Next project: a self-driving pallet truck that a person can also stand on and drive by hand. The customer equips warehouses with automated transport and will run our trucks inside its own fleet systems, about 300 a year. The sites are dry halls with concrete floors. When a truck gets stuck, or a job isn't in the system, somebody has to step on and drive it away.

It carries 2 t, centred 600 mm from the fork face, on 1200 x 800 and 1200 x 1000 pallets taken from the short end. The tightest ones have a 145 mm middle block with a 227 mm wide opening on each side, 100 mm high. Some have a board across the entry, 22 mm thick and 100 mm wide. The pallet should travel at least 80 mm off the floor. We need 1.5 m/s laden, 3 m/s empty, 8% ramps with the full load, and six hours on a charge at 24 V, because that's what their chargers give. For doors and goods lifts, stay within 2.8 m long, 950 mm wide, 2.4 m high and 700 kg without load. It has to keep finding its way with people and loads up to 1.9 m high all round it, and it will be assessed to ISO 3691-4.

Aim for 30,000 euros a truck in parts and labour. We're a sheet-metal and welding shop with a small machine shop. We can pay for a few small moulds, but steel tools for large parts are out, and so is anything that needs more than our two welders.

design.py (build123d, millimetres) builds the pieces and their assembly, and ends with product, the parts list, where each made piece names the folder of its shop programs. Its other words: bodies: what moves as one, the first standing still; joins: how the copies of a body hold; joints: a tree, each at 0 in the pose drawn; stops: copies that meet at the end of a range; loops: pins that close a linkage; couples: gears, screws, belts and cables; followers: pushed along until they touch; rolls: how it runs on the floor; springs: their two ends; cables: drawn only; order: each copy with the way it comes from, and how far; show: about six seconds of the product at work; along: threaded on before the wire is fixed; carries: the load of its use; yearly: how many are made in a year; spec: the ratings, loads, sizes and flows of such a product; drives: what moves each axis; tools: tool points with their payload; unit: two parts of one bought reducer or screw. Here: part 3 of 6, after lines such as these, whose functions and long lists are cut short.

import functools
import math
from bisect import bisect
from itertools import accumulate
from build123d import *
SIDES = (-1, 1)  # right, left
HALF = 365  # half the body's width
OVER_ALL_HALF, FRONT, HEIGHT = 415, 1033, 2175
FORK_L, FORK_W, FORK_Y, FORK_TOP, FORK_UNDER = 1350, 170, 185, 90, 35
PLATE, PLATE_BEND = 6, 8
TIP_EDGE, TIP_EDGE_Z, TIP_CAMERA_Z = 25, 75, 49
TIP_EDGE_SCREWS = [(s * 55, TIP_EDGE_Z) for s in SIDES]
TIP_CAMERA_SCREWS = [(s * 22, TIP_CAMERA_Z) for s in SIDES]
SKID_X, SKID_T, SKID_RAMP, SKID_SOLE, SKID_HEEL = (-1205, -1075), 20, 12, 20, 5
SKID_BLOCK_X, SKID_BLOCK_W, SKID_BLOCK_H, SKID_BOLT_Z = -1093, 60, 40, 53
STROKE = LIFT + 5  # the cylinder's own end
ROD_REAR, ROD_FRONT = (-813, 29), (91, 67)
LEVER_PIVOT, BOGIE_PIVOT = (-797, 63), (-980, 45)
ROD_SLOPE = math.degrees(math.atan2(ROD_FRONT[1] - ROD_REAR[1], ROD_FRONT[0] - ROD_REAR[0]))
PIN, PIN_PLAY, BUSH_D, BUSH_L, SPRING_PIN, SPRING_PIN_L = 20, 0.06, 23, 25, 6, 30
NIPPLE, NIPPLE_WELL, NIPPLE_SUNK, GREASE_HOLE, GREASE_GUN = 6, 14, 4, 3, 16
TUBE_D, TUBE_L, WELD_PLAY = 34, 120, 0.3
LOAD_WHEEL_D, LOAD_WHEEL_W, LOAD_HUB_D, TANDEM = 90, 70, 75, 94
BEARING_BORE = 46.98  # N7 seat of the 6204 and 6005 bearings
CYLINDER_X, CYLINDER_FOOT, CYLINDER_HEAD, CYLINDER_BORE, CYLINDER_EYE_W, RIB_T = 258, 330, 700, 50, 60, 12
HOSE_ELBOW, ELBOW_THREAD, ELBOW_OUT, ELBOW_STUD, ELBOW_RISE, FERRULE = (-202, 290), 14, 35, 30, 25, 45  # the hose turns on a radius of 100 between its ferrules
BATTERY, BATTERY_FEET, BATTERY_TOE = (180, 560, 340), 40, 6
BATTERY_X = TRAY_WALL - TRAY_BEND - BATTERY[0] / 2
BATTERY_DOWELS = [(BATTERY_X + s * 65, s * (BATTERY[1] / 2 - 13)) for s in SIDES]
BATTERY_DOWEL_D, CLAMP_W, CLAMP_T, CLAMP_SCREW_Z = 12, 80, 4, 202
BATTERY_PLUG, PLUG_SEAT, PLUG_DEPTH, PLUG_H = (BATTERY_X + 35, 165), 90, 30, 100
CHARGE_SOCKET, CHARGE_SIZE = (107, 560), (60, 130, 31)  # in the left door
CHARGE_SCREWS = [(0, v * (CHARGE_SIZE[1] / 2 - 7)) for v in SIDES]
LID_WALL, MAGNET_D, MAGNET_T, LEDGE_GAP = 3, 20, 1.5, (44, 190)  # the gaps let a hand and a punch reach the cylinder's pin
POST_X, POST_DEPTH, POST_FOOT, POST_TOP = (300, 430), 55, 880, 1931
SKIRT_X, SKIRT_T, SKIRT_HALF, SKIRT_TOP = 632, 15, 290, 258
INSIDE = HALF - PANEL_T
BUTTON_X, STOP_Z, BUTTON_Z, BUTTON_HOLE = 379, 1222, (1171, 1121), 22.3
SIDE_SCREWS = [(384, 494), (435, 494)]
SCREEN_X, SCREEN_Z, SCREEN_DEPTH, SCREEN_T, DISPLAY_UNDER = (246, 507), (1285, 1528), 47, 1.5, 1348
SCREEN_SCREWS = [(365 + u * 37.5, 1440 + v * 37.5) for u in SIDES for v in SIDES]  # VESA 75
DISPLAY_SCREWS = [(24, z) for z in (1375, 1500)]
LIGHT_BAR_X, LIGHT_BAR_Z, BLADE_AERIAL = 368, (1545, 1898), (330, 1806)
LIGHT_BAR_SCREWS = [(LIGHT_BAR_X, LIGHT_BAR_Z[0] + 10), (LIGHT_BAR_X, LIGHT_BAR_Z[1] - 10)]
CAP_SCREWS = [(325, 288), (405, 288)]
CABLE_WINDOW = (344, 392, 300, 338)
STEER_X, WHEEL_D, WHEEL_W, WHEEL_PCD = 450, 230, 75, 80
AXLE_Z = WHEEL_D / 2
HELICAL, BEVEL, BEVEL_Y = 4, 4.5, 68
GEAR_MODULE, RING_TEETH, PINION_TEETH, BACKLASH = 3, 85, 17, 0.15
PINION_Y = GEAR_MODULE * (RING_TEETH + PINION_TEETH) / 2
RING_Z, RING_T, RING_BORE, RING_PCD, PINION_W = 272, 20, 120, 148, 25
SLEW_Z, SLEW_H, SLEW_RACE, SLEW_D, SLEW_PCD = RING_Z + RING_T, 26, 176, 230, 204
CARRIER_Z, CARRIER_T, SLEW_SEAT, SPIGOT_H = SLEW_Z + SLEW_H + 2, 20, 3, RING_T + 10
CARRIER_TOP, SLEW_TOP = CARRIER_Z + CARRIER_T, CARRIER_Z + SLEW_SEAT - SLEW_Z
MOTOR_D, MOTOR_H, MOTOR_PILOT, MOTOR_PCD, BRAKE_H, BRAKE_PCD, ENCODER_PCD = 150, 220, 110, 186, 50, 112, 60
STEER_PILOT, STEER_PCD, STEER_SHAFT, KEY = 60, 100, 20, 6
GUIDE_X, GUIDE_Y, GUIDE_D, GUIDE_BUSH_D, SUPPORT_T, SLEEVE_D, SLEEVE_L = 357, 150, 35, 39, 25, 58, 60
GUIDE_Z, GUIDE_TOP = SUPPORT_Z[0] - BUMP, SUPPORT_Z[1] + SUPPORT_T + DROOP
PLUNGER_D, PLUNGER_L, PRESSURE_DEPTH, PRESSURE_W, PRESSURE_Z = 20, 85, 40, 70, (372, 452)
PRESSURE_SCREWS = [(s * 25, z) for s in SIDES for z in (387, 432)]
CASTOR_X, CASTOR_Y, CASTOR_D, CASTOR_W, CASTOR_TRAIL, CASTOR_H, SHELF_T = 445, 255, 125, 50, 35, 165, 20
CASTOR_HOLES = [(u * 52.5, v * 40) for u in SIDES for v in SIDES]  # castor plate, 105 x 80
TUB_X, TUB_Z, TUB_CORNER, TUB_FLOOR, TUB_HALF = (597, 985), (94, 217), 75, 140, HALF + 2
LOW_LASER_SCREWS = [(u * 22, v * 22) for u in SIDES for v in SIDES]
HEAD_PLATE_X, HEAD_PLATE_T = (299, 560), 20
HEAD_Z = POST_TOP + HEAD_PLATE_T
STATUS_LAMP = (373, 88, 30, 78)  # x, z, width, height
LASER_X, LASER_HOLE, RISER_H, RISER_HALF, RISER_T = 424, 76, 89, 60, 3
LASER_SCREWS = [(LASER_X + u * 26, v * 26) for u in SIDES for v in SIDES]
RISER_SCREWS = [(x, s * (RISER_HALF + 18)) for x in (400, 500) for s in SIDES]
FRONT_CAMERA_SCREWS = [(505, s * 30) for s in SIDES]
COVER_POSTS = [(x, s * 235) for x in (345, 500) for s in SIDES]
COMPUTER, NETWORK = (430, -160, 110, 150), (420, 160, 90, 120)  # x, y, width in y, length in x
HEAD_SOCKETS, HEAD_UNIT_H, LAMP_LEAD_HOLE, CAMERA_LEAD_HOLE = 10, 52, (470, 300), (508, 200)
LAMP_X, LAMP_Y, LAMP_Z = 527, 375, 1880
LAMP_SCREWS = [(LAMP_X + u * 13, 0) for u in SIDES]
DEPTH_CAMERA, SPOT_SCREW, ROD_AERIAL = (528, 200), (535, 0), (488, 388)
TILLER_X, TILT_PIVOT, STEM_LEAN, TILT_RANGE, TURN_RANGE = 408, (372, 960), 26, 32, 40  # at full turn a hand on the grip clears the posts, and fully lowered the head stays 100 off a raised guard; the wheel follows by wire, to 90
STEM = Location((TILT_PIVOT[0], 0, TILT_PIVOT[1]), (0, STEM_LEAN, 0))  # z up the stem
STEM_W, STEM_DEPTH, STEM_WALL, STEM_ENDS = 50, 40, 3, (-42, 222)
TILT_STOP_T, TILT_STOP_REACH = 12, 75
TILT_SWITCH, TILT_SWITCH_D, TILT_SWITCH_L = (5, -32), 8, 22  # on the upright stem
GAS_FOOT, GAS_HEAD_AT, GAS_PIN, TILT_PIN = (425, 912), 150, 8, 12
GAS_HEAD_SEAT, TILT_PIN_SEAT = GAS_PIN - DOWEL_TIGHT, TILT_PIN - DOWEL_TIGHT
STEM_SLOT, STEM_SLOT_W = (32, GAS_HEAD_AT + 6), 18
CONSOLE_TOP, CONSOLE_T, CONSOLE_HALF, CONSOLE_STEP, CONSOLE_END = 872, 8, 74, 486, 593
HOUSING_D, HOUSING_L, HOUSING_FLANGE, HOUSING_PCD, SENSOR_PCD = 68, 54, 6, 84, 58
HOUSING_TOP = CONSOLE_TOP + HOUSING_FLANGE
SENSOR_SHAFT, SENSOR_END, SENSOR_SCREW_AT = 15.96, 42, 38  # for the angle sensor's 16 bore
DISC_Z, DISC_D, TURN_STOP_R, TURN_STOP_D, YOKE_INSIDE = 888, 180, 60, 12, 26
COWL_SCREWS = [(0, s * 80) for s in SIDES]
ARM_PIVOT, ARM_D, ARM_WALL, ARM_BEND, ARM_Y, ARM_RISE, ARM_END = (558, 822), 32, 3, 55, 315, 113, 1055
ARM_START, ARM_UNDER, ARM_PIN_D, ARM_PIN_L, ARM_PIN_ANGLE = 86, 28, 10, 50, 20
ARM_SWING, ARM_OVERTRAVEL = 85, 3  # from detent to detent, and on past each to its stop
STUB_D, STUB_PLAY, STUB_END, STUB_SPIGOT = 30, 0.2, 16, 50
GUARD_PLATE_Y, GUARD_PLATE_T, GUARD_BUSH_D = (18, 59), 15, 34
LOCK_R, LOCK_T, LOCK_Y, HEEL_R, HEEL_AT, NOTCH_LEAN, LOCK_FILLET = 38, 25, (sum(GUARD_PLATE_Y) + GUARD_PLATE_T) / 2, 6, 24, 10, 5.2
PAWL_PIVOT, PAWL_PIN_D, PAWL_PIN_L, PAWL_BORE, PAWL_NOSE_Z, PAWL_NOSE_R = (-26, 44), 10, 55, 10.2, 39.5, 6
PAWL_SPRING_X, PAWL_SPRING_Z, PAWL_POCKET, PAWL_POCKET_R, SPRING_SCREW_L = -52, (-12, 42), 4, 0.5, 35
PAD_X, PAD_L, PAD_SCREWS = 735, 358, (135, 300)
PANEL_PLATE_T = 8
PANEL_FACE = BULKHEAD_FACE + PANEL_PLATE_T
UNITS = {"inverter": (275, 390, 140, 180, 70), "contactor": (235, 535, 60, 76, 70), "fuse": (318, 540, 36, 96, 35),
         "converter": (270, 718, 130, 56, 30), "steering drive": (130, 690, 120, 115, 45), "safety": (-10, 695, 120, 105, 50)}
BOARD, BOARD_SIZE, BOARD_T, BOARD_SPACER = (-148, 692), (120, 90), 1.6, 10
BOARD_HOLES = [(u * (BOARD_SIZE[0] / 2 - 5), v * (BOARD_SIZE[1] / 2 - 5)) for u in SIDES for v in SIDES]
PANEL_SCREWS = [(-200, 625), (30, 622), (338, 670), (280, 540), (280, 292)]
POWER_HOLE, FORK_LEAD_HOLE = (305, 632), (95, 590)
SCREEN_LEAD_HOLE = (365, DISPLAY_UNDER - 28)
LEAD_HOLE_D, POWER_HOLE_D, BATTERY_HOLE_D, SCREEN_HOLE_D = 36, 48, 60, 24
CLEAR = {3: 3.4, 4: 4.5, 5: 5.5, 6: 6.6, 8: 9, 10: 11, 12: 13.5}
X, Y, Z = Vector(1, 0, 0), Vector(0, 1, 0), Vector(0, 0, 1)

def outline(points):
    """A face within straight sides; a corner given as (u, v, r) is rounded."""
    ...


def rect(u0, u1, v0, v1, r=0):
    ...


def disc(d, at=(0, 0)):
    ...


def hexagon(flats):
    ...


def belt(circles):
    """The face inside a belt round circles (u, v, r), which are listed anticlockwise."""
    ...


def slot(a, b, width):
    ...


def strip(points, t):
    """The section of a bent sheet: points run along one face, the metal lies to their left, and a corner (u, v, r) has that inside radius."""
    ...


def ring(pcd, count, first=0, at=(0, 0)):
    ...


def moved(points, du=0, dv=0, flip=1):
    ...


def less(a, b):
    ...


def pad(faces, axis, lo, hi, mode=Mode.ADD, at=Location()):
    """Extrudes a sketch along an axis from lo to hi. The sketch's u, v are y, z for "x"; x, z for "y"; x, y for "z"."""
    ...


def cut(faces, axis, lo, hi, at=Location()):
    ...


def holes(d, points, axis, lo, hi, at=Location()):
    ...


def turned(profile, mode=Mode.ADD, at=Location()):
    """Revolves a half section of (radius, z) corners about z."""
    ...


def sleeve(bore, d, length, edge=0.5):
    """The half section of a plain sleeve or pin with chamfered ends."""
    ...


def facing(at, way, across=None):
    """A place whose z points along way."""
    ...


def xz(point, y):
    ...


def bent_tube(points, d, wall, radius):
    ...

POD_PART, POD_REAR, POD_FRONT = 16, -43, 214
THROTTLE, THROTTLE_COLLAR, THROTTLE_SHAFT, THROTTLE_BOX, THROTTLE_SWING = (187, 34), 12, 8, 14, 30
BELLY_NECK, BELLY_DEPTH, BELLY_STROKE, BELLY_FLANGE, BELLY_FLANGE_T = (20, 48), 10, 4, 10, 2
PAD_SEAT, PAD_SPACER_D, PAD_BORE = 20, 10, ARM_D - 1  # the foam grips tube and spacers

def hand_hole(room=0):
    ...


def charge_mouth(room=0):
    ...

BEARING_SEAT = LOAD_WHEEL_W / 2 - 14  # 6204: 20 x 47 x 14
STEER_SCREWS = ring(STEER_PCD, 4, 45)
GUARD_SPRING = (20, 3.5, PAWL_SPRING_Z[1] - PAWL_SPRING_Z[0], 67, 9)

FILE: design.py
def make_tiller_disc():
    with BuildPart() as p:
        pad(disc(DISC_D) - disc(25), "z", 0, PLATE)
        holes(5, COWL_SCREWS, "z", 0, PLATE)
        holes(TURN_STOP_D + WELD_PLAY, [(TURN_STOP_R, 0)], "z", 0, PLATE)
    return p.part


TURN_STOP_L, BEARING_SPACER_L = 20, HOUSING_L - 24


def make_turn_stop():
    with BuildPart() as p:
        turned(sleeve(0, TURN_STOP_D, TURN_STOP_L, 1))
    return p.part


def make_bearing_spacer():
    """The spindle's nut draws both inner rings tight on it"""
    with BuildPart() as p:
        turned(sleeve(25.5, 31, BEARING_SPACER_L))
    return p.part


def on_stem(out, along, tilt=0):
    """A point of the stem in side view."""
    at = (STEM * Rot(0, tilt, 0) * Pos(out, 0, along)).position
    return at.X, at.Z


GAS_HEAD = (STEM * Pos(0, 0, GAS_HEAD_AT)).position
CHEEK_NOTCH_X = 351  # for the tilt switch's lead


def make_tiller_cheek():
    foot = DISC_Z + PLATE
    with BuildPart() as p:
        pad(outline([(338, foot), (448, foot), (440, 924, 15), (376, 995, 14), (338, 995, 14)]), "y", -PLATE / 2, PLATE / 2)
        holes(TILT_PIN_SEAT, [TILT_PIVOT], "y", -PLATE, PLATE)
        holes(GAS_PIN, [GAS_FOOT], "y", -PLATE, PLATE)
        holes(TILT_SWITCH_D, [on_stem(*TILT_SWITCH)], "y", -PLATE, PLATE)
        cut(slot((CHEEK_NOTCH_X, foot), (CHEEK_NOTCH_X, foot + 8), 10), "y", -PLATE, PLATE)
    return p.part


def make_tilt_stop():
    """The stem's tail lands flat on its rear slope when upright, the stem on its top when lowered"""
    foot, face, tail = DISC_Z + PLATE, STEM_DEPTH / 2, STEM_ENDS[0]
    lowered, upright = [on_stem(face, TILT_STOP_REACH - k, TILT_RANGE) for k in (0, 30)], [on_stem(face, tail + k) for k in (20, -5)]
    with BuildPart() as p:
        pad(outline([(upright[1][0], foot), (lowered[0][0], foot), *lowered, *upright]), "y", -TILT_STOP_T / 2, TILT_STOP_T / 2)
        holes(GAS_PIN, [GAS_FOOT], "y", -TILT_STOP_T, TILT_STOP_T)
    return p.part


def make_tiller_stem():
    """Box section 50 x 40 x 3, z = 0 at its pivot. The tilt switch sees its side from 11 to 26 degrees; upright it looks through the hole, lowered past the edge."""
    u, v, t = STEM_DEPTH / 2, STEM_W / 2, STEM_WALL
    with BuildPart() as p:
        pad(rect(-u, u, -v, v, 4) - rect(t - u, u - t, t - v, v - t, 1), "z", *STEM_ENDS)
        cut(slot(*[(0, z) for z in STEM_SLOT], STEM_SLOT_W), "x", 0, u)
        holes(16, [(0, 0)], "y", -v, v)
        holes(GAS_HEAD_SEAT, [(0, GAS_HEAD_AT)], "y", -v, v)
        holes(12, [TILT_SWITCH], "y", -v, v)
    return p.part


def arm_path(side):
    return [(0, side * ARM_START, 0), (0, side * ARM_Y, 0), (ARM_RISE, side * ARM_Y, ARM_RISE), (ARM_END - ARM_PIVOT[0], side * ARM_Y, ARM_RISE)]

def make_guard_arm(side):
    with BuildPart() as p:
        bent_tube(arm_path(1), ARM_D, ARM_WALL, ARM_BEND)
        holes(PAD_SPACER_D + 0.2, [(PAD_X + x - ARM_PIVOT[0], ARM_RISE) for x in PAD_SCREWS], "y", ARM_Y - ARM_D, ARM_Y + ARM_D)
        if side < 0:
            mirror(about=Plane.XZ, mode=Mode.REPLACE)
    return p.part


def make_right_arm():
    return make_guard_arm(-1)


def make_left_arm():
    return make_guard_arm(1)


def make_arm_stub():
    """Welded into the arm's end"""
    r, collar, plug, end = (STUB_D - STUB_PLAY) / 2, ARM_D / 2, (ARM_D - WELD_PLAY) / 2 - ARM_WALL, ARM_START + STUB_SPIGOT
    with BuildPart() as p:
        turned([(0, STUB_END), (r - 1, STUB_END), (r, STUB_END + 1), (r, ARM_START - 3), (collar, ARM_START - 3), (collar, ARM_START), (plug, ARM_START), (plug, end - 1), (plug - 1, end), (0, end)])
        holes(ARM_PIN_D, [(0, LOCK_Y)], "x", -r, r)
    return p.part


def make_guard_plate():
    """Welded to the console on a mandrel through all four bores"""
    rear, top, half = PAWL_PIVOT[0] - 14, PAWL_PIVOT[1] + 13, GUARD_PLATE_T / 2
    with BuildPart() as p:
        pad(outline([(rear, -ARM_UNDER), (34, -ARM_UNDER), (14, top, 12), (rear, top, 12)]), "y", -half, half)
        holes(GUARD_BUSH_D, [(0, 0)], "y", -half, half)
        holes(PAWL_PIN_D, [PAWL_PIVOT], "y", -half, half)
    return p.part


ARM_PIN = Rot(0, -ARM_PIN_ANGLE, 0)  # x along the pin


def lock_lug_outline():
    """A rim with two notches, and a heel at each end of it."""
    landed = lambda u: Vector(u * HEEL_AT, HEEL_R - ARM_UNDER)
    raised, folded = landed(-1).rotate(Axis.Z, -ARM_OVERTRAVEL), landed(1).rotate(Axis.Z, ARM_SWING + ARM_OVERTRAVEL)
    root = -PAWL_NOSE_R * math.sqrt(2)
    notch = outline([(0, root, LOCK_FILLET), (15, root + 15), (-15, root + 15)]).moved(Location((0, PAWL_NOSE_Z, 0), -NOTCH_LEAN))
    rim = belt([(0, 0, ARM_UNDER - 2), (folded.X, folded.Y, HEEL_R), (0, 0, LOCK_R), (raised.X, raised.Y, HEEL_R)])
    notched = (rim - [notch, notch.rotate(Axis.Z, ARM_SWING)]).face()
    return notched.fillet_2d(2, [v for v in notched.vertices() if abs(Vector(v).length - LOCK_R) < 0.01 and min(v.distance_to(old) for old in rim.vertices()) > 0.01])


def make_lock_lug():
    """The pawl drops into a notch with the arm raised or folded; the heels land on the console only 3 degrees further on"""
    with BuildPart() as p:
        pad(lock_lug_outline(), "y", -LOCK_T / 2, LOCK_T / 2)
        holes(STUB_D, [(0, 0)], "y", -LOCK_T, LOCK_T)
        holes(ARM_PIN_D, [(0, 0)], "x", -50, 50, ARM_PIN)
    return p.part


def pawl_outline():
    (x, z), tail, under = PAWL_PIVOT, PAWL_SPRING_X - 13, PAWL_SPRING_Z[1] - PAWL_POCKET
    point = PAWL_NOSE_Z - 2 * PAWL_NOSE_R  # of the nose's two flanks, 60 degrees apart
    flank = lambda u, high: (u * (high - point) * math.tan(math.radians(30)), high)
    return outline([(tail, under, 2), (x - 13, under, 6), (x - 7, z - 10, 8), (x + 5, z - 10, 8), (*flank(-1, z - 1), LOCK_FILLET), (0, point, PAWL_NOSE_R), (*flank(1, z + 4), 4), (x, z + 10, 30), (tail, z + 10, 2)])


def make_lock_pawl():
    """Its spring's 490 N hold the raised arm with about 30 N m, so that a hand's 75 N down on the pad folds it; greased"""
    with BuildPart() as p:
        pad(pawl_outline(), "y", -LOCK_T / 2, LOCK_T / 2)
        holes(PAWL_BORE, [PAWL_PIVOT], "y", -LOCK_T, LOCK_T)
        holes(GUARD_SPRING[0] + 1, [(PAWL_SPRING_X, 0)], "z", PAWL_SPRING_Z[1] - PAWL_POCKET, PAWL_SPRING_Z[1])
        fillet([e for e in p.edges().filter_by(Plane.XY) if e.is_closed and abs(e.center().Z - PAWL_SPRING_Z[1]) < 0.01], PAWL_POCKET_R)
    return p.part


def make_spring_seat():
    """It lies on the console under the free spring, until the screw from below lifts it 13 mm; z = 0 is under the spring"""
    r, spigot, tip = GUARD_SPRING[0] / 2, GUARD_SPRING[0] / 2 - GUARD_SPRING[1] - 0.25, SPRING_SCREW_L - CONSOLE_T - ARM_UNDER - PAWL_SPRING_Z[0]
    with BuildPart() as p:
        turned([(4.25, -3), (r - 0.5, -3), (r, -2.5), (r, 0), (spigot, 0), (spigot, tip + 3), (spigot - 1, tip + 4), (0, tip + 4), (0, tip), (4.25, tip)])
    return p.part


# ---------------------------------------------------------------- head, screen and electrical panel

def unit_screws(x, y, width, length):
    return [(x + u * (length / 2 + 7), y + v * (width / 2 - 15)) for u in SIDES for v in SIDES]


def make_head_plate():
    through = ("z", 0, HEAD_PLATE_T)
    x0, x1, y0, y1 = CABLE_WINDOW
    both = lambda points: [(x, s * y) for s in SIDES for x, y in points]
    with BuildPart() as p:
        pad(rect(*HEAD_PLATE_X, -OVER_ALL_HALF, OVER_ALL_HALF, 4), *through)
        cut([rect(x0, x1, *sorted((s * y0, s * y1)), 10) for s in SIDES], *through)
        holes(CLEAR[12], both(CAP_SCREWS), *through)
        holes(20, both([LAMP_LEAD_HOLE]), *through)
        holes(12, [CAMERA_LEAD_HOLE], *through)
        holes(6, [*COVER_POSTS, *RISER_SCREWS, *both(moved(LAMP_SCREWS, 0, LAMP_Y)), ROD_AERIAL, *[(DEPTH_CAMERA[0], DEPTH_CAMERA[1] + s * 12) for s in SIDES]], *through)
        holes(4, unit_screws(*COMPUTER) + unit_screws(*NETWORK), *through)
        holes(CLEAR[8], [SPOT_SCREW], *through)
    return p.part


def make_laser_riser():
    foot, t, top = RISER_HALF + 30, RISER_T, ("z", RISER_H - RISER_T, RISER_H)
    with BuildPart() as p:
        pad(strip([(-foot, 0), (t - RISER_HALF, 0, t), (t - RISER_HALF, RISER_H - t, t), (RISER_HALF - t, RISER_H - t, t), (RISER_HALF - t, 0, t), (foot, 0)], t), "x", 382, 518)
        holes(CLEAR[6], RISER_SCREWS, "z", 0, t)
        holes(CLEAR[5], LASER_SCREWS, *top)
        holes(CLEAR[4], FRONT_CAMERA_SCREWS, *top)
    return p.part


LAMP_HALF, LAMP_BRACKET_T = 22, 2


def make_lamp_bracket():
    """z = 0 is under the head plate."""
    w, t, drop = LAMP_HALF + LAMP_BRACKET_T, LAMP_BRACKET_T, LAMP_Z - POST_TOP
    with BuildPart() as p:
        pad(strip([(w, drop - 4), (w, 0, t), (-w, 0, t), (-w, drop - 4)], t), "x", LAMP_X - 22, LAMP_X + 22)
        holes(CLEAR[6], LAMP_SCREWS, "z", -t, 0)
        holes(CLEAR[5], [(LAMP_X, drop + 6)], "y", -w, w)
        cut(rect(LAMP_X - 16, LAMP_X + 16, drop + 16, -12, 3), "y", -w, w)
    return p.part


def make_screen_case():
    """z = 0 lies on the post; its four walls are folded up."""
    (x0, x1), (z0, z1), t, bend = SCREEN_X, SCREEN_Z, SCREEN_T, 2 * SCREEN_T
    with BuildPart() as p:
        pad(strip([(x0, SCREEN_DEPTH), (x0, 0, t), (x1, 0, t), (x1, SCREEN_DEPTH)], t), "y", z0 + bend + 0.5, z1 - bend - 0.5)
        pad(strip([(z0, SCREEN_DEPTH), (z0, 0, t), (z1, 0, t), (z1, SCREEN_DEPTH)], t), "x", x0 + bend + 0.5, x1 - bend - 0.5)
        holes(CLEAR[5], SCREEN_SCREWS, "z", 0, t)
        holes(SCREEN_HOLE_D + 8, [SCREEN_LEAD_HOLE], "z", 0, t)
        holes(CLEAR[4], [(z, out) for out, z in DISPLAY_SCREWS], "x", x0, x1)
    return p.part


def make_screen_apron():
    (x0, x1), t = SCREEN_X, SCREEN_T
    with BuildPart() as p:
        pad(rect(x0 + t, x1 - t, SCREEN_Z[0] + t, DISPLAY_UNDER - 1), "z", SCREEN_DEPTH - t, SCREEN_DEPTH)
    return p.part


def panel_holes(name):
    y, z, width, height, depth = UNITS[name]
    corners = [(y + u * (width / 2 - 7), z + v * (height / 2 - 7)) for u in SIDES for v in SIDES]
    return corners if width > 100 and height > 100 else corners[::3]


def make_panel():
    """It spreads the drives' heat into the bulkhead"""
    across = ("x", 0, PANEL_PLATE_T)
    with BuildPart() as p:
        pad(outline([(-216, 612, 5), (195, 612, 5), (195, 282, 5), (352, 282, 5), (352, 755, 5), (-216, 755, 5)]), *across)
        holes(POWER_HOLE_D + 4, [POWER_HOLE], *across)
        holes(CLEAR[6], PANEL_SCREWS, *across)
        holes(5, [at for name in UNITS for at in panel_holes(name)], *across)
        holes(3, moved(BOARD_HOLES, *BOARD), *across)
    return p.part


def make_relay_board():
    """Two force-guided stop relays, and the drivers of pump contactor and lowering valve"""
    u, v = BOARD_SIZE[0] / 2, BOARD_SIZE[1] / 2
    with BuildPart() as p:
        pad(rect(-u, u, -v, v, 2), "z", 0, BOARD_T)
        holes(3.2, BOARD_HOLES, "z", 0, BOARD_T)
    return p.part


# ---------------------------------------------------------------- standard parts

SOCKET_HEAD = {3: (5.5, 2.5), 4: (7, 3), 5: (8.5, 4), 6: (10, 5), 8: (13, 6), 10: (16, 8), 12: (18, 10)}  # head, key
BUTTON_HEAD = {4: (7.6, 2.2, 2.5), 5: (9.5, 2.75, 3), 6: (10.5, 3.3, 4), 8: (14, 4.4, 5)}  # head, height, key
HEX_HEAD = {8: (13, 5.3), 10: (16, 6.4), 12: (18, 7.5), 20: (30, 12.5)}  # flats, height


@functools.cache
def screw(standard, d, length):
    shank = [(0, -length), (d / 2 - 0.5, -length), (d / 2, 0.5 - length)]
    with BuildPart() as p:
        if standard == "ISO4762":
            head, key = SOCKET_HEAD[d]
            turned([*shank, (d / 2, 0), (head / 2, 0), (head / 2, 0.9 * d), (head / 2 - 0.1 * d, d), (0, d)])
            cut(hexagon(key), "z", 0.45 * d, d)
        elif standard == "ISO7380":
            head, high, key = BUTTON_HEAD[d]
            turned([*shank, (d / 2, 0), (head / 2, 0), (head / 2, 0.15 * high), (0.45 * head, 0.4 * high), (0.62 * key, high), (0, high)])
            cut(hexagon(key), "z", 0.4 * high, high)
        elif standard == "ISO10642":
            turned([*shank, (d / 2, -0.62 * d), (1.12 * d, 0), (0, 0)])
            cut(hexagon(BUTTON_HEAD[d][2]), "z", -0.44 * d, 0)
        elif standard == "ISO4026":
            turned([*shank, (d / 2, 0), (0, 0)])
            cut(hexagon(d / 2), "z", -d / 2, 0)
        elif standard == "ISO4017":
            turned([*shank, (d / 2, 0), (0, 0)])
            pad(hexagon(HEX_HEAD[d][0]), "z", 0, HEX_HEAD[d][1])
        else:
            turned([(0, -length), (0.4, -length), (d / 2, 0.8 * d - length), (d / 2, 0), (0.95 * d, 0), (0.95 * d, 0.48 * d), (0.62 * d, 0.83 * d), (0, 0.83 * d)])
    return p.part


@functools.cache
def nut(d, high, flats=None):
    flats = flats or HEX_HEAD[d][0]
    with BuildPart() as p:
        pad(hexagon(flats), "z", 0, high)
        turned([(d / 2, 0), (flats / 2, 0), (0.6 * flats, 0.08 * flats), (0.6 * flats, high - 0.08 * flats), (flats / 2, high), (d / 2, high)], Mode.INTERSECT)
    return p.part


@functools.cache
def plain(bore, d, length, edge=0.3):
    """A dowel, spring pin, bush, washer or bearing ring, from z = 0."""
    with BuildPart() as p:
        turned(sleeve(bore, d, length, edge))
    return p.part


@functools.cache
def spacer(d, flats, length):
    """A hexagon spacer with a stud below and a tapped hole above."""
    with BuildPart() as p:
        pad(hexagon(flats), "z", 0, length)
        pad(disc(d), "z", -1.8 * d, 0)
        holes(d, [(0, 0)], "z", length - 2.5 * d, length)
    return p.part


def lock_nut(d, high):
    """ISO 7040"""
    flats = HEX_HEAD[d][0]
    with BuildPart() as p:
        add(nut(d, high))
        turned([(d / 2, high), (0.47 * flats, high), (0.4 * flats, high + 0.3 * d), (d / 2, high + 0.3 * d)])
    return p.part


@functools.cache
def nipple(angled):
    """DIN 71412 A or C, M6 x 1; the angled one points along -x."""
    head = [(0, 0), (2.9, 0), (2.2, 2), (3.25, 3.5), (3.25, 4.5), (1.5, 6.5), (0, 6.5)]
    with BuildPart() as p:
        pad(disc(NIPPLE), "z", -5.5, 0)
        pad(rect(-4.5, 4.5, -4.5, 4.5, 1) if angled else hexagon(7), "z", 0, 12 if angled else 3)
        turned(head, at=facing((-4.5, 0, 8), -X) if angled else Pos(0, 0, 3))
    return p.part


def make_flush_nipple():
    """DIN 3405 A, M6 x 1"""
    with BuildPart() as p:
        pad(disc(NIPPLE), "z", -5.5, 0)
        pad(hexagon(7), "z", 0, 3)
        turned([(0, 1.5), (1, 1.5), (3, 3), (0, 3)], Mode.SUBTRACT)
    return p.part


def make_pad_spacer():
    with BuildPart() as p:
        pad(disc(PAD_SPACER_D), "z", -PAD_SEAT, PAD_SEAT)
        for s in SIDES:
            holes(6, [(0, 0)], "z", s * PAD_SEAT, s * (PAD_SEAT - 15))
    return p.part


def make_key():
    with BuildPart() as p:
        pad(slot((0, KEY / 2), (0, 20 - KEY / 2), KEY), "x", 0, KEY)
    return p.part


# ---------------------------------------------------------------- bought units, to their outside sizes

CYLINDER_L = CYLINDER_HEAD - CYLINDER_FOOT
PISTON_Z, PISTON_H, RAM_D, PORT_Z = 150, 30, 35, 120
SPILL_PORT, SPILL_NOSE = (36, PISTON_Z + PISTON_H + STROKE - 3), 12


def make_cylinder_barrel():
    gland = PISTON_Z + PISTON_H + STROKE
    with BuildPart() as p:
        turned([(0, 12), (20, 12), (20, 70), (30, 90), (30, gland + 28), (27, gland + 32), (RAM_D / 2 + 0.03, gland + 32), (RAM_D / 2 + 0.03, gland), (CYLINDER_BORE / 2, gland), (CYLINDER_BORE / 2, PISTON_Z), (20, PISTON_Z), (20, PORT_Z - 10), (0, PORT_Z - 10)])
        pad(disc(40), "y", -CYLINDER_EYE_W / 2, CYLINDER_EYE_W / 2)
        holes(PIN, [(0, 0)], "y", -40, 40)
        pad(disc(22, (0, PORT_Z + 20)), "y", -42, -24)
        holes(8, [(0, PORT_Z + 20)], "y", -42, 0)  # G1/4 port
        pad(disc(16, (0, SPILL_PORT[1])), "x", 27, SPILL_PORT[0] + 6)  # banjo of the return hose
        pad(disc(10, SPILL_PORT), "y", -SPILL_NOSE, 0)
        holes(5, [(0, SPILL_PORT[1])], "x", 0, SPILL_PORT[0])
        holes(6, [SPILL_PORT], "y", -SPILL_NOSE, 3)
    return p.part


def make_cylinder_ram():
    r = CYLINDER_BORE / 2 - 0.03
    with BuildPart() as p:
        turned([(0, PISTON_Z), (r, PISTON_Z), (r, PISTON_Z + PISTON_H), (RAM_D / 2, PISTON_Z + PISTON_H), (RAM_D / 2, CYLINDER_L - 8), (0, CYLINDER_L - 8)])
        pad(disc(40, (0, CYLINDER_L)), "y", -CYLINDER_EYE_W / 2, CYLINDER_EYE_W / 2)
        holes(PIN, [(0, CYLINDER_L)], "y", -40, 40)
    return p.part


PACK, PUMP_PORTS, TANK_SCREWS = (408, -298, 494), (-38, -12), ring(126, 4, 45)  # middle of the valve block
BOOSTER_PORT, TANK_RETURN = (66, 47, 0), (-68, 0, -59)
RETURN_HOLE = (PACK[1], PACK[2] + TANK_RETURN[2])


def make_pump_block():
    with BuildPart() as p:
        pad(rect(-56, 56, -INSIDE - PACK[1], 60, 4), "z", -28, 28)
        pad(disc(34, (28, 0)), "y", 60, 110)  # lowering valve and its coil
        pad(hexagon(22).moved(Pos(-20, 0)), "x", 56, 76)  # relief valve
        pad(disc(20, (25, 0)), "x", 56, 90)  # pressure sensor
        pad([disc(22, (x, 0)) for x in PUMP_PORTS], "y", 60, 70)
        holes(8, [(x, 0) for x in PUMP_PORTS], "y", 20, 70)  # G1/4 ports, both behind the check valve
        pad(disc(16, BOOSTER_PORT[1:]), "x", 56, BOOSTER_PORT[0])
        holes(5, [BOOSTER_PORT[1:]], "x", PUMP_PORTS[0], BOOSTER_PORT[0])  # G1/8 port of the brake's hose
        for s in SIDES:
            holes(6, TANK_SCREWS, "z", s * 28, s * 14)
        holes(8, [less(at, PACK[::2]) for at in SIDE_SCREWS], "y", -INSIDE - PACK[1], -INSIDE - PACK[1] + 22)
    return p.part


def make_pump_motor():
    with BuildPart() as p:
        turned([(0, 28), (52, 28), (52, 195), (46, 210), (0, 210)])
        pad(rect(-54, 54, -54, 54, 8), "z", 28, 34)
        pad(rect(-22, 22, 48, 88, 6), "z", 110, 165)  # its start contactor
        holes(CLEAR[6], TANK_SCREWS, "z", 28, 34)
    return p.part


def make_pump_tank():
    with BuildPart() as p:
        turned([(0, -215), (52, -215, 15), (52, -28), (0, -28)])
        pad(rect(-54, 54, -54, 54, 8), "z", -34, -28)
        pad(disc(26, (0, -60)), "y", 45, 68)  # filler and breather
        pad(disc(10, TANK_RETURN[1:]) - disc(6, TANK_RETURN[1:]), "x", TANK_RETURN[0], -50)  # spigot of the return hose
        holes(CLEAR[6], TANK_SCREWS, "z", -34, -28)
    return p.part


def make_hose_elbow():
    """ISO 8434-1 8L; z = 0 lies on the bulkhead, and its outlet points along x."""
    with BuildPart() as p:
        pad(disc(ELBOW_THREAD), "z", -ELBOW_STUD, 0)
        pad(hexagon(19), "z", 0, 6)
        pad(rect(-7, 7, -7, 7, 2), "z", 6, ELBOW_OUT + 7)
        pad(disc(ELBOW_THREAD - 0.2, (0, ELBOW_OUT)), "x", 0, ELBOW_RISE)
        holes(6, [(0, 0)], "z", -ELBOW_STUD, ELBOW_OUT + 3.5)
        holes(5, [(0, ELBOW_OUT)], "x", 0, ELBOW_RISE)
    return p.part


def make_pressure_cylinder():
    low, top = PRESSURE_Z
    with BuildPart() as p:
        pad(rect(-PRESSURE_DEPTH / 2, PRESSURE_DEPTH / 2, -PRESSURE_W / 2, PRESSURE_W / 2, 2), "z", low, top)
        holes(PLUNGER_D + 0.06, [(0, 0)], "z", low, top - 10)
        holes(6, [(0, 0)], "z", low, top)  # G1/8 port
        holes(CLEAR[8], PRESSURE_SCREWS, "x", -PRESSURE_DEPTH, PRESSURE_DEPTH)
    return p.part


def make_wheel_hub():
    end = LOAD_WHEEL_W / 2
    half = [(LOAD_HUB_D / 2, end), (24, end), (BEARING_BORE / 2, end - 0.5), (BEARING_BORE / 2, BEARING_SEAT), (20.5, BEARING_SEAT)]
    with BuildPart() as p:
        turned(moved(half, flip=-1)[::-1] + half)
    return p.part


def make_load_tyre():
    end, r = LOAD_WHEEL_W / 2, LOAD_WHEEL_D / 2
    with BuildPart() as p:
        turned([(LOAD_HUB_D / 2, -end), (r, -end, 3), (r, end, 3), (LOAD_HUB_D / 2, end)])
    return p.part


def plug_section(room=0):
    return rect(-12 - room, 12 + room, -30 - room, 30 + room, 3)


def make_battery():
    """It stands on two feet, clear of the flap's bolt."""
    depth, width, high = BATTERY
    case, socket = width / 2 - 26, Pos(BATTERY_PLUG[0] - BATTERY_X, BATTERY_PLUG[1])
    with BuildPart() as p:
        pad(rect(-depth / 2, depth / 2, -case, case, 6), "z", BATTERY_FEET, high)
        for s in SIDES:
            pad(rect(-depth / 2, depth / 2, s * (case - 60), s * case, 6), "z", 0, BATTERY_FEET)
            pad(rect(-depth / 2, depth / 2, s * (case - 60), s * width / 2, 6), "z", 0, BATTERY_TOE)
            pad(rect(-55, 55, high - 5, high + 28, 8) - rect(-45, 45, high - 10, high + 18, 4), "y", s * 110 - 6, s * 110 + 6)
        pad(plug_section(5), "z", high, high + PLUG_SEAT, at=socket)
        cut(plug_section(), "z", high + PLUG_SEAT - PLUG_DEPTH, high + PLUG_SEAT, socket)
        holes(BATTERY_DOWEL_D + 1, moved(BATTERY_DOWELS, -BATTERY_X), "z", 0, BATTERY_TOE)
    return p.part


def make_battery_plug():
    """The truck's isolator: with the lid lifted off, a hand pulls it up by its handle."""
    with BuildPart() as p:
        pad(plug_section(), "z", -PLUG_DEPTH, 0)
        pad(plug_section(5), "z", 0, PLUG_H)
        pad(rect(-55, 55, PLUG_H - 40, PLUG_H + 90, 16) - rect(-43, 43, PLUG_H - 28, PLUG_H + 78, 6), "x", -6, 6)
    return p.part


def make_lid_magnet():
    with BuildPart() as p:
        pad(disc(MAGNET_D), "z", 0, MAGNET_T)
    return p.part


def make_grip_trim():
    with BuildPart() as p:
        pad(hand_hole(2) - hand_hole(-1.5), "z", 0, 1)
        pad(hand_hole(-0.1) - hand_hole(-1.5), "z", -6, 0)
    return p.part


def make_charge_socket():
    width, high, depth = CHARGE_SIZE
    with BuildPart() as p:
        pad(rect(-width / 2, width / 2, -high / 2, high / 2, 5), "z", 0, 4)
        pad(charge_mouth(), "z", 4, depth)
        holes(CLEAR[5], CHARGE_SCREWS, "z", 0, 4)
    return p.part


GEAR_FLOOR, GEAR_ROOF, CROWN_Y, HUB_FACE = 241, 256, BEVEL_Y + 13.5, 20
SPLINE = hexagon(17)


def make_gearbox():
    """Its spigot centres both ring gear and slewing ring."""
    spigot = RING_BORE / 2 - 0.025
    with BuildPart() as p:
        pad(belt([(0, 0, 100), (0, BEVEL_Y, 60)]), "z", WHEEL_D + 6, RING_Z)
        turned([(0, 0), (spigot, 0), (spigot, SPIGOT_H - 1), (spigot - 1, SPIGOT_H), (spigot - 10, SPIGOT_H), (spigot - 10, 8), (0, 8)], at=Pos(0, 0, RING_Z))
        pad(belt([(0, AXLE_Z, 70), (0, 186, 52)]), "y", 44, 112)
        pad(disc(76, (0, AXLE_Z)), "y", 34, 46)
        cut(belt([(0, 0, 16), (0, BEVEL_Y, 56)]), "z", GEAR_FLOOR, GEAR_ROOF)
        holes(32.06, [(0, 0)], "z", GEAR_FLOOR, RING_Z + 8)
        holes(24.06, [(0, BEVEL_Y)], "z", 180, GEAR_FLOOR)
        holes(28, [(0, BEVEL_Y)], "z", 150, 180)
        holes(124, [(0, AXLE_Z)], "y", 52, CROWN_Y + 13)
        holes(40.06, [(0, AXLE_Z)], "y", 34, 106)
        holes(8, ring(RING_PCD, 8, 22.5), "z", GEAR_ROOF + 1, RING_Z)
    return p.part


def make_gearbox_input():
    with BuildPart() as p:
        turned([(0, GEAR_FLOOR), (BEVEL_Y / (1 + HELICAL) - 0.1, GEAR_FLOOR), (BEVEL_Y / (1 + HELICAL) - 0.1, GEAR_ROOF), (16, GEAR_ROOF), (16, RING_Z + 8), (0, RING_Z + 8)])
        cut(SPLINE, "z", GEAR_ROOF + 2, RING_Z + 8)
    return p.part


def make_bevel_shaft():
    r = BEVEL_Y * HELICAL / (1 + HELICAL) - 0.1
    with BuildPart() as p:
        turned([(0, 158), (13, 158), (13, 179.9), (12, 179.9), (12, GEAR_FLOOR + 0.1), (r, GEAR_FLOOR + 0.1), (r, GEAR_ROOF - 0.5), (0, GEAR_ROOF - 0.5)])
    return p.part


def make_gearbox_output():
    with BuildPart() as p:
        turned([(0, 8), (25, 8), (25, HUB_FACE), (54, HUB_FACE), (54, 33.9), (20, 33.9), (20, CROWN_Y), (13 * BEVEL, CROWN_Y), (13 * BEVEL, CROWN_Y + 12.9), (20, CROWN_Y + 12.9), (20, 105), (0, 105)])
        holes(12, ring(WHEEL_PCD, 5), "z", HUB_FACE, 33.9)
    return p.part


def make_wheel_rim():
    w = WHEEL_W / 2
    with BuildPart() as p:
        turned([(25.05, 8), (84, 8, 6), (88, -w), (97, -w), (97, w), (88, w), (86, HUB_FACE, 4), (25.05, HUB_FACE)])
        holes(CLEAR[12], ring(WHEEL_PCD, 5), "z", 8, HUB_FACE)
    return p.part


def make_wheel_tyre():
    w = WHEEL_W / 2
    with BuildPart() as p:
        turned([(97, -w), (WHEEL_D / 2, -w, 6), (WHEEL_D / 2, w, 6), (97, w)])
    return p.part


def race(r, z):
    return [(r, z - 5), (r + 4, z), (r, z + 5)]


def make_slew_inner():
    r = SLEW_RACE / 2
    with BuildPart() as p:
        turned([(RING_BORE / 2, 0), (r, 0), *race(r, 14), (r, SLEW_H), (RING_BORE / 2, SLEW_H)])
        holes(CLEAR[8], ring(RING_PCD, 8, 22.5), "z", 0, SLEW_H)
        holes(14, ring(RING_PCD, 8, 22.5), "z", SLEW_H - 9, SLEW_H)
    return p.part


def make_slew_outer():
    r, rim = SLEW_RACE / 2 + 0.05, SLEW_D / 2 - 0.025
    with BuildPart() as p:
        turned([(r, 2), *race(r, 14), (r, SLEW_TOP), (rim - 0.5, SLEW_TOP), (rim, SLEW_TOP - 0.5), (rim, 2)])
        holes(10, ring(SLEW_PCD, 8, 22.5), "z", 2, SLEW_TOP)
    return p.part


def make_motor_stator():
    r = MOTOR_D / 2
    with BuildPart() as p:
        turned([(12.53, -5), (MOTOR_PILOT / 2 - 0.03, -5), (MOTOR_PILOT / 2 - 0.03, 0), (r, 0), (r, MOTOR_H - 4), (r - 4, MOTOR_H), (12.53, MOTOR_H), (12.53, MOTOR_H - 20), (60, MOTOR_H - 20), (60, 170), (45, 170), (45, 50), (60, 50), (60, 20), (12.53, 20)])
        for at in ring(MOTOR_PCD, 4, 45):
            pad(slot(at, (0.7 * at[0], 0.7 * at[1]), 22), "z", 0, 12)
        pad(rect(-36, 36, r - 10, r + 20, 4), "z", 175, 212)  # terminals U, V, W
        holes(CLEAR[8], ring(MOTOR_PCD, 4, 45), "z", 0, 12)
        holes(6, ring(BRAKE_PCD, 3), "z", MOTOR_H - 15, MOTOR_H)
    return p.part


def make_motor_rotor():
    low, top = GEAR_ROOF + 2 - CARRIER_TOP, MOTOR_H + BRAKE_H + 14
    with BuildPart() as p:
        pad(SPLINE, "z", low, low + 22)
        turned([(0, low + 22), (12.5, low + 22), (12.5, 20.1), (18, 20.1), (18, 50), (44.5, 50), (44.5, 170), (18, 170), (18, MOTOR_H - 20.1), (12.5, MOTOR_H - 20.1), (12.5, MOTOR_H + 40), (5, MOTOR_H + 40), (5, top), (0, top)])
    return p.part


BRAKE_PORT = Rot(0, 0, -60) * facing((74, 0, BRAKE_H - 15), X)


def make_brake():
    """Its coil lifts it; the lift's oil pressure, on a piston behind its springs, sets how hard it falls in."""
    with BuildPart() as p:
        turned([(12.6, 0), (64, 0), (64, 8), (61, 8), (61, 16), (64, 16), (64, BRAKE_H - 2), (62, BRAKE_H), (12.6, BRAKE_H)])
        pad(hexagon(14), "z", -12, 0, at=BRAKE_PORT)
        holes(5, [(0, 0)], "z", -20, 0, BRAKE_PORT)  # G1/8 port
        holes(CLEAR[6], ring(BRAKE_PCD, 3), "z", 0, BRAKE_H)
        holes(3, ring(ENCODER_PCD, 2, 90), "z", BRAKE_H - 10, BRAKE_H)
    return p.part


def make_encoder():
    with BuildPart() as p:
        turned([(5.1, 0), (35, 0), (35, 3), (24, 3), (24, 22), (0, 22), (0, 16), (5.1, 16)])
        holes(CLEAR[3], ring(ENCODER_PCD, 2, 90), "z", 0, 3)
    return p.part


PINION_Z = RING_Z + 1
STEER_SHAFT_END = PINION_Z + 0.5 - CARRIER_TOP


def make_steering_motor():
    with BuildPart() as p:
        turned([(13.03, -10), (STEER_PILOT / 2 - 0.03, -10), (STEER_PILOT / 2 - 0.03, 0), (40, 0), (40, 85), (37, 85), (37, 195), (28, 195), (28, 220), (0, 220), (0, 30), (18, 30), (18, 20), (13.03, 20)])
        pad(rect(-43, 43, -43, 43, 6) - disc(60), "z", 0, 10)
        holes(CLEAR[6], STEER_SCREWS, "z", 0, 10)
    return p.part


def make_steering_shaft():
    r, shoulder = STEER_SHAFT / 2 - 0.01, PINION_Z + PINION_W - CARRIER_TOP
    with BuildPart() as p:
        turned([(0, STEER_SHAFT_END), (r, STEER_SHAFT_END), (r, shoulder), (13, shoulder), (13, 20.1), (17.9, 20.1), (17.9, 29.9), (0, 29.9)])
        cut(slot((0, STEER_SHAFT_END + 2 + KEY / 2), (0, STEER_SHAFT_END + 22 - KEY / 2), KEY), "x", STEER_SHAFT / 2 - 3.5, STEER_SHAFT)
        holes(6, [(0, 0)], "z", STEER_SHAFT_END, STEER_SHAFT_END + 16)
    return p.part


CASTOR_FORK_HALF = CASTOR_W / 2 + 6


def make_castor_plate():
    with BuildPart() as p:
        pad(rect(-67, 67, -55, 55, 10), "z", CASTOR_H - 7, CASTOR_H)
        turned([(0, CASTOR_H - 7), (15, CASTOR_H - 7), (15, 148), (22, 148), (22, 142), (0, 142)])
        holes(CLEAR[10], CASTOR_HOLES, "z", CASTOR_H - 7, CASTOR_H)
    return p.part


def make_castor_fork():
    axle = (CASTOR_TRAIL, CASTOR_D / 2)
    with BuildPart() as p:
        pad(outline([(-36, 140), (-36, 125), (CASTOR_TRAIL - 14, axle[1] - 18, 12), (CASTOR_TRAIL + 22, axle[1] - 18, 12), (38, 140)]), "y", -CASTOR_FORK_HALF, CASTOR_FORK_HALF)
        cut(rect(-60, 80, 30, 133), "y", -CASTOR_W / 2 - 1, CASTOR_W / 2 + 1)
        turned([(0, 138), (40, 138), (40, CASTOR_H - 7.05), (15.05, CASTOR_H - 7.05), (15.05, 148.05), (22.05, 148.05), (22.05, 141.9), (0, 141.9)])
        holes(12, [axle], "y", -50, 50)
    return p.part


def make_castor_wheel():
    w, r = CASTOR_W / 2, CASTOR_D / 2
    half = [(r, w, 5), (48, w), (45, w - 8), (20, w - 8), (18, w + 0.9), (6.03, w + 0.9)]
    with BuildPart() as p:
        turned(moved(half, flip=-1)[::-1] + half)
    return p.part


@functools.cache
def cable_bush(hole, wall):
    """A nylon bush in a cable's hole; its flange stands on z = 0, and its slit skirt snaps behind the wall."""
    r, barb = hole / 2 - 0.05, -wall - 0.1
    with BuildPart() as p:
        turned([(r - 1.2, barb - 3), (r - 0.4, barb - 3), (r + 0.55, barb), (r, barb), (r, 0), (r + 3, 0), (r + 3, 2), (r - 0.2, 2), (r - 1.2, 1)])
        for turn in (0, 60, 120):
            cut(rect(-hole, hole, -0.6, 0.6), "z", barb - 3, -0.5, Rot(0, 0, turn))
    return p.part


def make_castor_bolt():
    with BuildPart() as p:
        pad(disc(12), "z", -80, 0)
        pad(hexagon(18), "z", 0, 7.5)
    return p.part


GAS_L = math.dist(GAS_FOOT, (GAS_HEAD.X, GAS_HEAD.Z))


def make_gas_tube():
    with BuildPart() as p:
        turned([(3.03, 82), (7.5, 82), (7.5, GAS_L - 7), (0, GAS_L - 7), (0, GAS_L - 12), (6, GAS_L - 12), (6, 88), (3.03, 88)])
        pad(disc(16, (0, GAS_L)), "y", -7, 7)
        holes(GAS_PIN + 0.1, [(0, GAS_L)], "y", -10, 10)
    return p.part


def make_gas_rod():
    with BuildPart() as p:
        turned([(0, 6), (3, 6), (3, 89), (5.97, 89), (5.97, 95), (0, 95)])
        pad(disc(14), "y", 0.2 + TILT_STOP_T - YOKE_INSIDE, YOKE_INSIDE - TILT_STOP_T - 0.2)
        holes(GAS_PIN + 0.1, [(0, 0)], "y", -30, 30)
    return p.part


def make_angle_sensor():
    with BuildPart() as p:
        turned([(22, 0), (34, 0), (34, -4), (24.5, -4), (24.5, -34), (12.05, -34), (12.05, -18), (22, -18)])
        holes(CLEAR[4], ring(SENSOR_PCD, 2, 90), "z", -4, 0)
    return p.part

def make_sensor_rotor():
    with BuildPart() as p:
        turned(sleeve(16, 24, SENSOR_END - 18, 0.3))
        holes(3, [(0, SENSOR_END - SENSOR_SCREW_AT)], "x", 0, 12)
    return p.part


def sector(r, half_angle):
    return outline([(0, 0), *[ring(2 * r, 1, a)[0] for a in (-half_angle, 0, half_angle)]])


def make_throttle():
    """Its module is shut in the pod."""
    with BuildPart() as p:
        pad(disc(THROTTLE_COLLAR), "y", -49.8, 49.8)
        pad(rect(-THROTTLE_BOX, THROTTLE_BOX, POD_PART - THROTTLE[1], THROTTLE_BOX, 3), "y", -41, 41)
        holes(THROTTLE_SHAFT + 0.06, [(0, 0)], "y", -50, 50)
        cut(sector(11, THROTTLE_SWING + 15), "y", -5.1, 5.1)
    return p.part


def make_butterflies():
    """One on each end of the throttle's shaft; a lug in the module ends their swing."""
    wing = belt([(0, 6, 17), (30, 0, 7), (-6, 32, 8), (-22, 20, 8)])
    with BuildPart() as p:
        pad(disc(THROTTLE_SHAFT), "y", -60, 60)
        pad(sector(9, 15), "y", -5, 5)
        for s in SIDES:
            pad(disc(34), "y", s * 50, s * 82)
            pad(wing, "y", s * 82, s * 96)
    return p.part


def belly_stem(room=0):
    return rect(-14 - room, 14 + room, POD_PART + 6 - room, BELLY_NECK[1] - 6 + room, 2 + room)


BELLY_COLLAR = (POD_FRONT - 5, POD_FRONT - 3)


def belly_flange(room=0):
    rim = BELLY_FLANGE + room
    return rect(-BELLY_NECK[0] - rim, BELLY_NECK[0] + rim, POD_PART - rim, BELLY_NECK[1] + rim, 3 + room)


def make_belly_switch():
    """Its neck is locked in the lid's notch, and its outer flange takes the push into the fronts of both shells."""
    with BuildPart() as p:
        pad(belly_flange(), "x", POD_FRONT, POD_FRONT + BELLY_FLANGE_T)
        pad(rect(-BELLY_NECK[0], BELLY_NECK[0], POD_PART, BELLY_NECK[1]), "x", POD_FRONT - 5, POD_FRONT)
        pad(rect(-BELLY_NECK[0] - 4, BELLY_NECK[0] + 4, POD_PART, BELLY_NECK[1]), "x", POD_FRONT - BELLY_DEPTH, POD_FRONT - 3.6)
        cut(belly_stem(0.05), "x", BELLY_COLLAR[1], POD_FRONT + BELLY_FLANGE_T)
        cut(belly_stem(2.05), "x", BELLY_COLLAR[0] - BELLY_STROKE, BELLY_COLLAR[1])
    return p.part


def make_belly_cap():
    """Pressed home, it is still 1 mm off the shells and the switch's flange."""
    back = POD_FRONT + BELLY_STROKE + 1
    with BuildPart() as p:
        pad(outline([(back, -2), (240, -12, 12), (260, 0, 18), (258, 50, 60), (250, 76, 16), (back, 80)]), "y", -44, 44)
        fillet([e for e in p.edges() if abs(e.center().Y) > 43 and e.center().X > back + 2], 6)
        cut(belly_flange(1), "x", back, back + BELLY_FLANGE_T)
        pad(belly_stem(), "x", BELLY_COLLAR[1], back + BELLY_FLANGE_T)
        pad(belly_stem(2), "x", *BELLY_COLLAR)
    return p.part


@functools.cache
def button(thread, head, high, body):
    """A panel switch or sensor: its head stands on z = 0, its threaded body hangs below."""
    with BuildPart() as p:
        turned([(0, -body), (thread / 2, -body), (thread / 2, 0), (head / 2, 0), (head / 2, high - 0.8), (head / 2 - 0.8, high), (0.33 * head, high), (0.33 * head, high - 0.8), (0, high - 0.8)])
    return p.part


def make_stop_button():
    with BuildPart() as p:
        turned([(0, -40), (11, -40), (11, 0), (15, 0), (15, 10), (10, 10), (10, 18), (20, 18), (20, 28, 5), (0, 31)])
    return p.part


def make_key_switch():
    with BuildPart() as p:
        turned([(0, -24), (9.5, -24), (9.5, 0), (12, 0), (11, 3), (0, 3)])
        pad(rect(-6, 6, 3, 18, 2.5), "y", -1.5, 1.5)
    return p.part


def boxed(width, high, depth, screws, d, sockets=2):
    """An electrical unit on z = 0: a flange, a case and its keyed sockets."""
    u, v = width / 2, high / 2
    with BuildPart() as p:
        pad(rect(-u, u, -v, v, 3), "z", 0, 4)
        pad(rect(2 - u, u - 2, 14 - v, v - 14, 4), "z", 4, depth - 8)
        pad([rect(x - 0.45 * width / sockets, x + 0.45 * width / sockets, -7, 7, 2) for x in (width * ((k + 0.5) / sockets - 0.5) for k in range(sockets))], "z", depth - 8, depth)
        holes(CLEAR[d], screws, "z", 0, 4)
    return p.part


def panel_unit(name, sockets):
    y, z, *size = UNITS[name]
    return boxed(*size, moved(panel_holes(name), -y, -z), 5, sockets)


def head_unit(x, y, width, length):
    return boxed(width, length + 28, HEAD_UNIT_H, [(v, -u) for u, v in moved(unit_screws(x, y, width, length), -x, -y)], 4, HEAD_SOCKETS)


@functools.cache
def case(width, high, depth, corner, d, screws, lens=0):
    """A camera or speaker: tapped holes in its face at z = 0, its body behind, a lens between them."""
    with BuildPart() as p:
        pad(rect(-width / 2, width / 2, -high / 2, high / 2, corner), "z", -depth, 0)
        holes(d, list(screws), "z", -min(2.2 * d, depth - 2), 0)
        if lens:
            pad(slot((-6, 0), (6, 0), lens), "z", 0, 4)
    return p.part


def make_tip_edge():
    with BuildPart() as p:
        pad(outline([(0, -13), (0, 13), (-TIP_EDGE, 13, 7), (-TIP_EDGE, -13, 7)]), "y", -FORK_W / 2, FORK_W / 2)
        holes(5, [(y, 0) for y, z in TIP_EDGE_SCREWS], "x", -12, 0)
    return p.part


def make_low_laser():
    with BuildPart() as p:
        pad(rect(-32, 32, -32, 32, 6), "z", 0, 24)
        turned([(0, 24), (28, 24), (25, 52), (29, 52), (29, 60), (0, 60)])
        holes(5, LOW_LASER_SCREWS, "z", 0, 10)
    return p.part


def make_navigation_laser():
    top = HEIGHT - HEAD_Z - RISER_H
    with BuildPart() as p:
        pad(rect(-35, 35, -35, 35, 6), "z", 0, 55)
        turned([(0, 55), (29, 55), (29, top - 16), (36, top - 14), (36, top - 6), (28, top), (0, top)])
        holes(5, moved(LASER_SCREWS, -LASER_X), "z", 0, 10)
    return p.part


def make_front_camera():
    with BuildPart() as p:
        pad(rect(494, 516, -40, 40, 3), "z", 0, 26)
        pad(rect(-54, 54, 26, 53, 5), "x", 500, 529)
        pad([disc(16, (s * 30, 39)) for s in SIDES], "x", 529, 531)
        holes(4, FRONT_CAMERA_SCREWS, "z", 0, 10)
    return p.part


def make_depth_camera():
    """It hangs on its own arm and looks down ahead of the truck."""
    with BuildPart() as p:
        pad(rect(-12, 12, -20, 20, 3), "z", -4, 0)
        pad(outline([(-10, -4), (22, -52), (36, -44), (8, -4)]), "y", -5, 5)
        pad(rect(-20, 20, -19, 19, 5), "y", -70, 70, at=Location((37, 0, -62), (0, -35, 0)))
        holes(CLEAR[6], [(0, s * 12) for s in SIDES], "z", -4, 0)
    return p.part


def make_spot_lamp():
    with BuildPart() as p:
        pad(rect(-12, 40, -22, 22, 4), "z", 0, 16)
        pad(outline([(26, -10), (100, -18, 8), (104, 22, 8), (26, 40, 8)]), "y", -38, 38)
        holes(8, [(0, 0)], "z", 0, 14)
    return p.part


LAMP_L = (-70, 82)


def make_line_lamp():
    with BuildPart() as p:
        pad(rect(*LAMP_L, -LAMP_HALF, LAMP_HALF, 4), "z", -6, 11)
        pad([rect(x, x + 3.5, -LAMP_HALF + 2, LAMP_HALF - 2) for x in range(LAMP_L[0] + 4, LAMP_L[1] - 4, 9)], "z", 11, 24)
        for s in SIDES:
            holes(5, [(0, 6)], "y", s * LAMP_HALF, s * (LAMP_HALF - 12))
    return p.part


def make_lamp_lens():
    with BuildPart() as p:
        pad(rect(LAMP_L[0] + 1, LAMP_L[1] - 3, -LAMP_HALF + 1, LAMP_HALF - 1, 4), "z", -22, -6)
    return p.part


def make_light_bar():
    with BuildPart() as p:
        pad(rect(-14, 14, *LIGHT_BAR_Z, 5), "z", 0, 4)
        pad(rect(-11, 11, 0, 16, 6), "y", LIGHT_BAR_Z[0] + 20, LIGHT_BAR_Z[1] - 20)
        for z in (LIGHT_BAR_Z[0] + 20, sum(LIGHT_BAR_Z) / 2, LIGHT_BAR_Z[1] - 20):
            pad(outline([(-15, 0), (15, 0), (15, 18, 8), (-15, 18, 8)]), "y", z - 5, z + 5)  # its clips
        pad(rect(-4, 4, 0, 8, 3), "y", LIGHT_BAR_Z[1] - 4, LIGHT_BAR_Z[1] + 25)
        holes(CLEAR[4], moved(LIGHT_BAR_SCREWS, -LIGHT_BAR_X), "z", 0, 4)
    return p.part


def make_blade_aerial():
    with BuildPart() as p:
        pad(rect(-10, 10, -61, 61, 4), "z", 0, 5)
        pad(disc(12), "z", -12, 0)
    return p.part


def make_rod_aerial():
    with BuildPart() as p:
        turned([(0, -12), (3, -12), (3, 0), (7, 0), (7, 12), (5, 16), (3.5, 100), (0, 102)])
    return p.part


def make_status_lamp():
    """It lies on the cover instead of in a window"""
    x, z, width, high = STATUS_LAMP
    with BuildPart() as p:
        pad(rect(-width / 2, width / 2, z - high / 2, z + high / 2, 4), "y", 0, 2)
        pad(disc(19.5, (0, z)), "y", -16, 0)
    return p.part


def display_glass(room=0):
    return rect(SCREEN_X[0] + 16 - room, SCREEN_X[1] - 17 + room, DISPLAY_UNDER + 20 - room, SCREEN_Z[1] - 21 + room, 1 + room)


def make_display():
    (x0, x1), t = SCREEN_X, SCREEN_T
    with BuildPart() as p:
        pad(rect(x0 + t, x1 - t, DISPLAY_UNDER, SCREEN_Z[1] - t - 1, 2), "z", 10, SCREEN_DEPTH)
        cut(display_glass(1.2), "z", SCREEN_DEPTH - 3, SCREEN_DEPTH)
        for x, way in ((x0, 1), (x1, -1)):
            holes(4, [(z, out) for out, z in DISPLAY_SCREWS], "x", x, x + way * 12)
    return p.part


def make_display_glass():
    with BuildPart() as p:
        pad(display_glass(), "z", SCREEN_DEPTH - 3, SCREEN_DEPTH - 0.5)
    return p.part


def make_mat_switch():
    with BuildPart() as p:
        pad(rect(SKIRT_X + 20, TUB_X[1] - 30, -HALF + 25, HALF - 25, 60), "z", 0, 4)
    return p.part


# ---------------------------------------------------------------- places

FORKS = [s * FORK_Y for s in SIDES]
FORK_SIDES = [(f, s) for f in FORKS for s in SIDES]
SKID_Y = FORK_Y - (SKID_BLOCK_W + SKID_T) / 2
LOAD_WHEELS = [(BOGIE_PIVOT[0] + u * TANDEM / 2, f, BOGIE_PIVOT[1]) for f in FORKS for u in SIDES]
CASTORS = [Pos(CASTOR_X, s * CASTOR_Y, 0) for s in SIDES]
GUIDES = [(GUIDE_X, s * GUIDE_Y) for s in SIDES]
GUIDE_ENDS = [facing((*at, z), s * Z) for s, z in zip(SIDES, (GUIDE_Z, GUIDE_TOP)) for at in GUIDES]
EYES = [Location(xz(at, f), (0, turn - ROD_SLOPE, 0)) for f in FORKS for at, turn in ((ROD_REAR, 0), (ROD_FRONT, 180))]
CYLINDER = Pos(CYLINDER_X, 0, CYLINDER_FOOT)
STEER, MOTOR, STEER_MOTOR = Pos(STEER_X, 0, 0), Pos(STEER_X, 0, CARRIER_TOP), Pos(STEER_X, PINION_Y, CARRIER_TOP)
PINION = STEER_MOTOR * Rot(0, 0, 270 + (RING_TEETH / 4 % 1 + 0.5) * 360 / PINION_TEETH)
WHEEL = facing((STEER_X, 0, AXLE_Z), Y)
TILLER, ARMS, HEAD = Pos(TILLER_X, 0, HOUSING_TOP), Pos(xz(ARM_PIVOT, 0)), Pos(0, 0, HEAD_Z)
GAS = Location(xz(GAS_FOOT, 0), (0, math.degrees(math.atan2(GAS_HEAD.X - GAS_FOOT[0], GAS_HEAD.Z - GAS_FOOT[1])), 0))
PADS = [Location((PAD_X, s * ARM_Y, ARM_PIVOT[1] + ARM_RISE), (-90 * s, 0, 0)) for s in SIDES]
PANEL = facing((PANEL_FACE, 0, 0), X, Y)
SCREEN = facing((0, -HALF, 0), -Y, X)
BUTTONS = [(-1, STOP_Z), (1, STOP_Z), *[(-1, z) for z in BUTTON_Z]]
CAMERA_SCREWS = tuple((y, 0) for y, z in TIP_CAMERA_SCREWS)
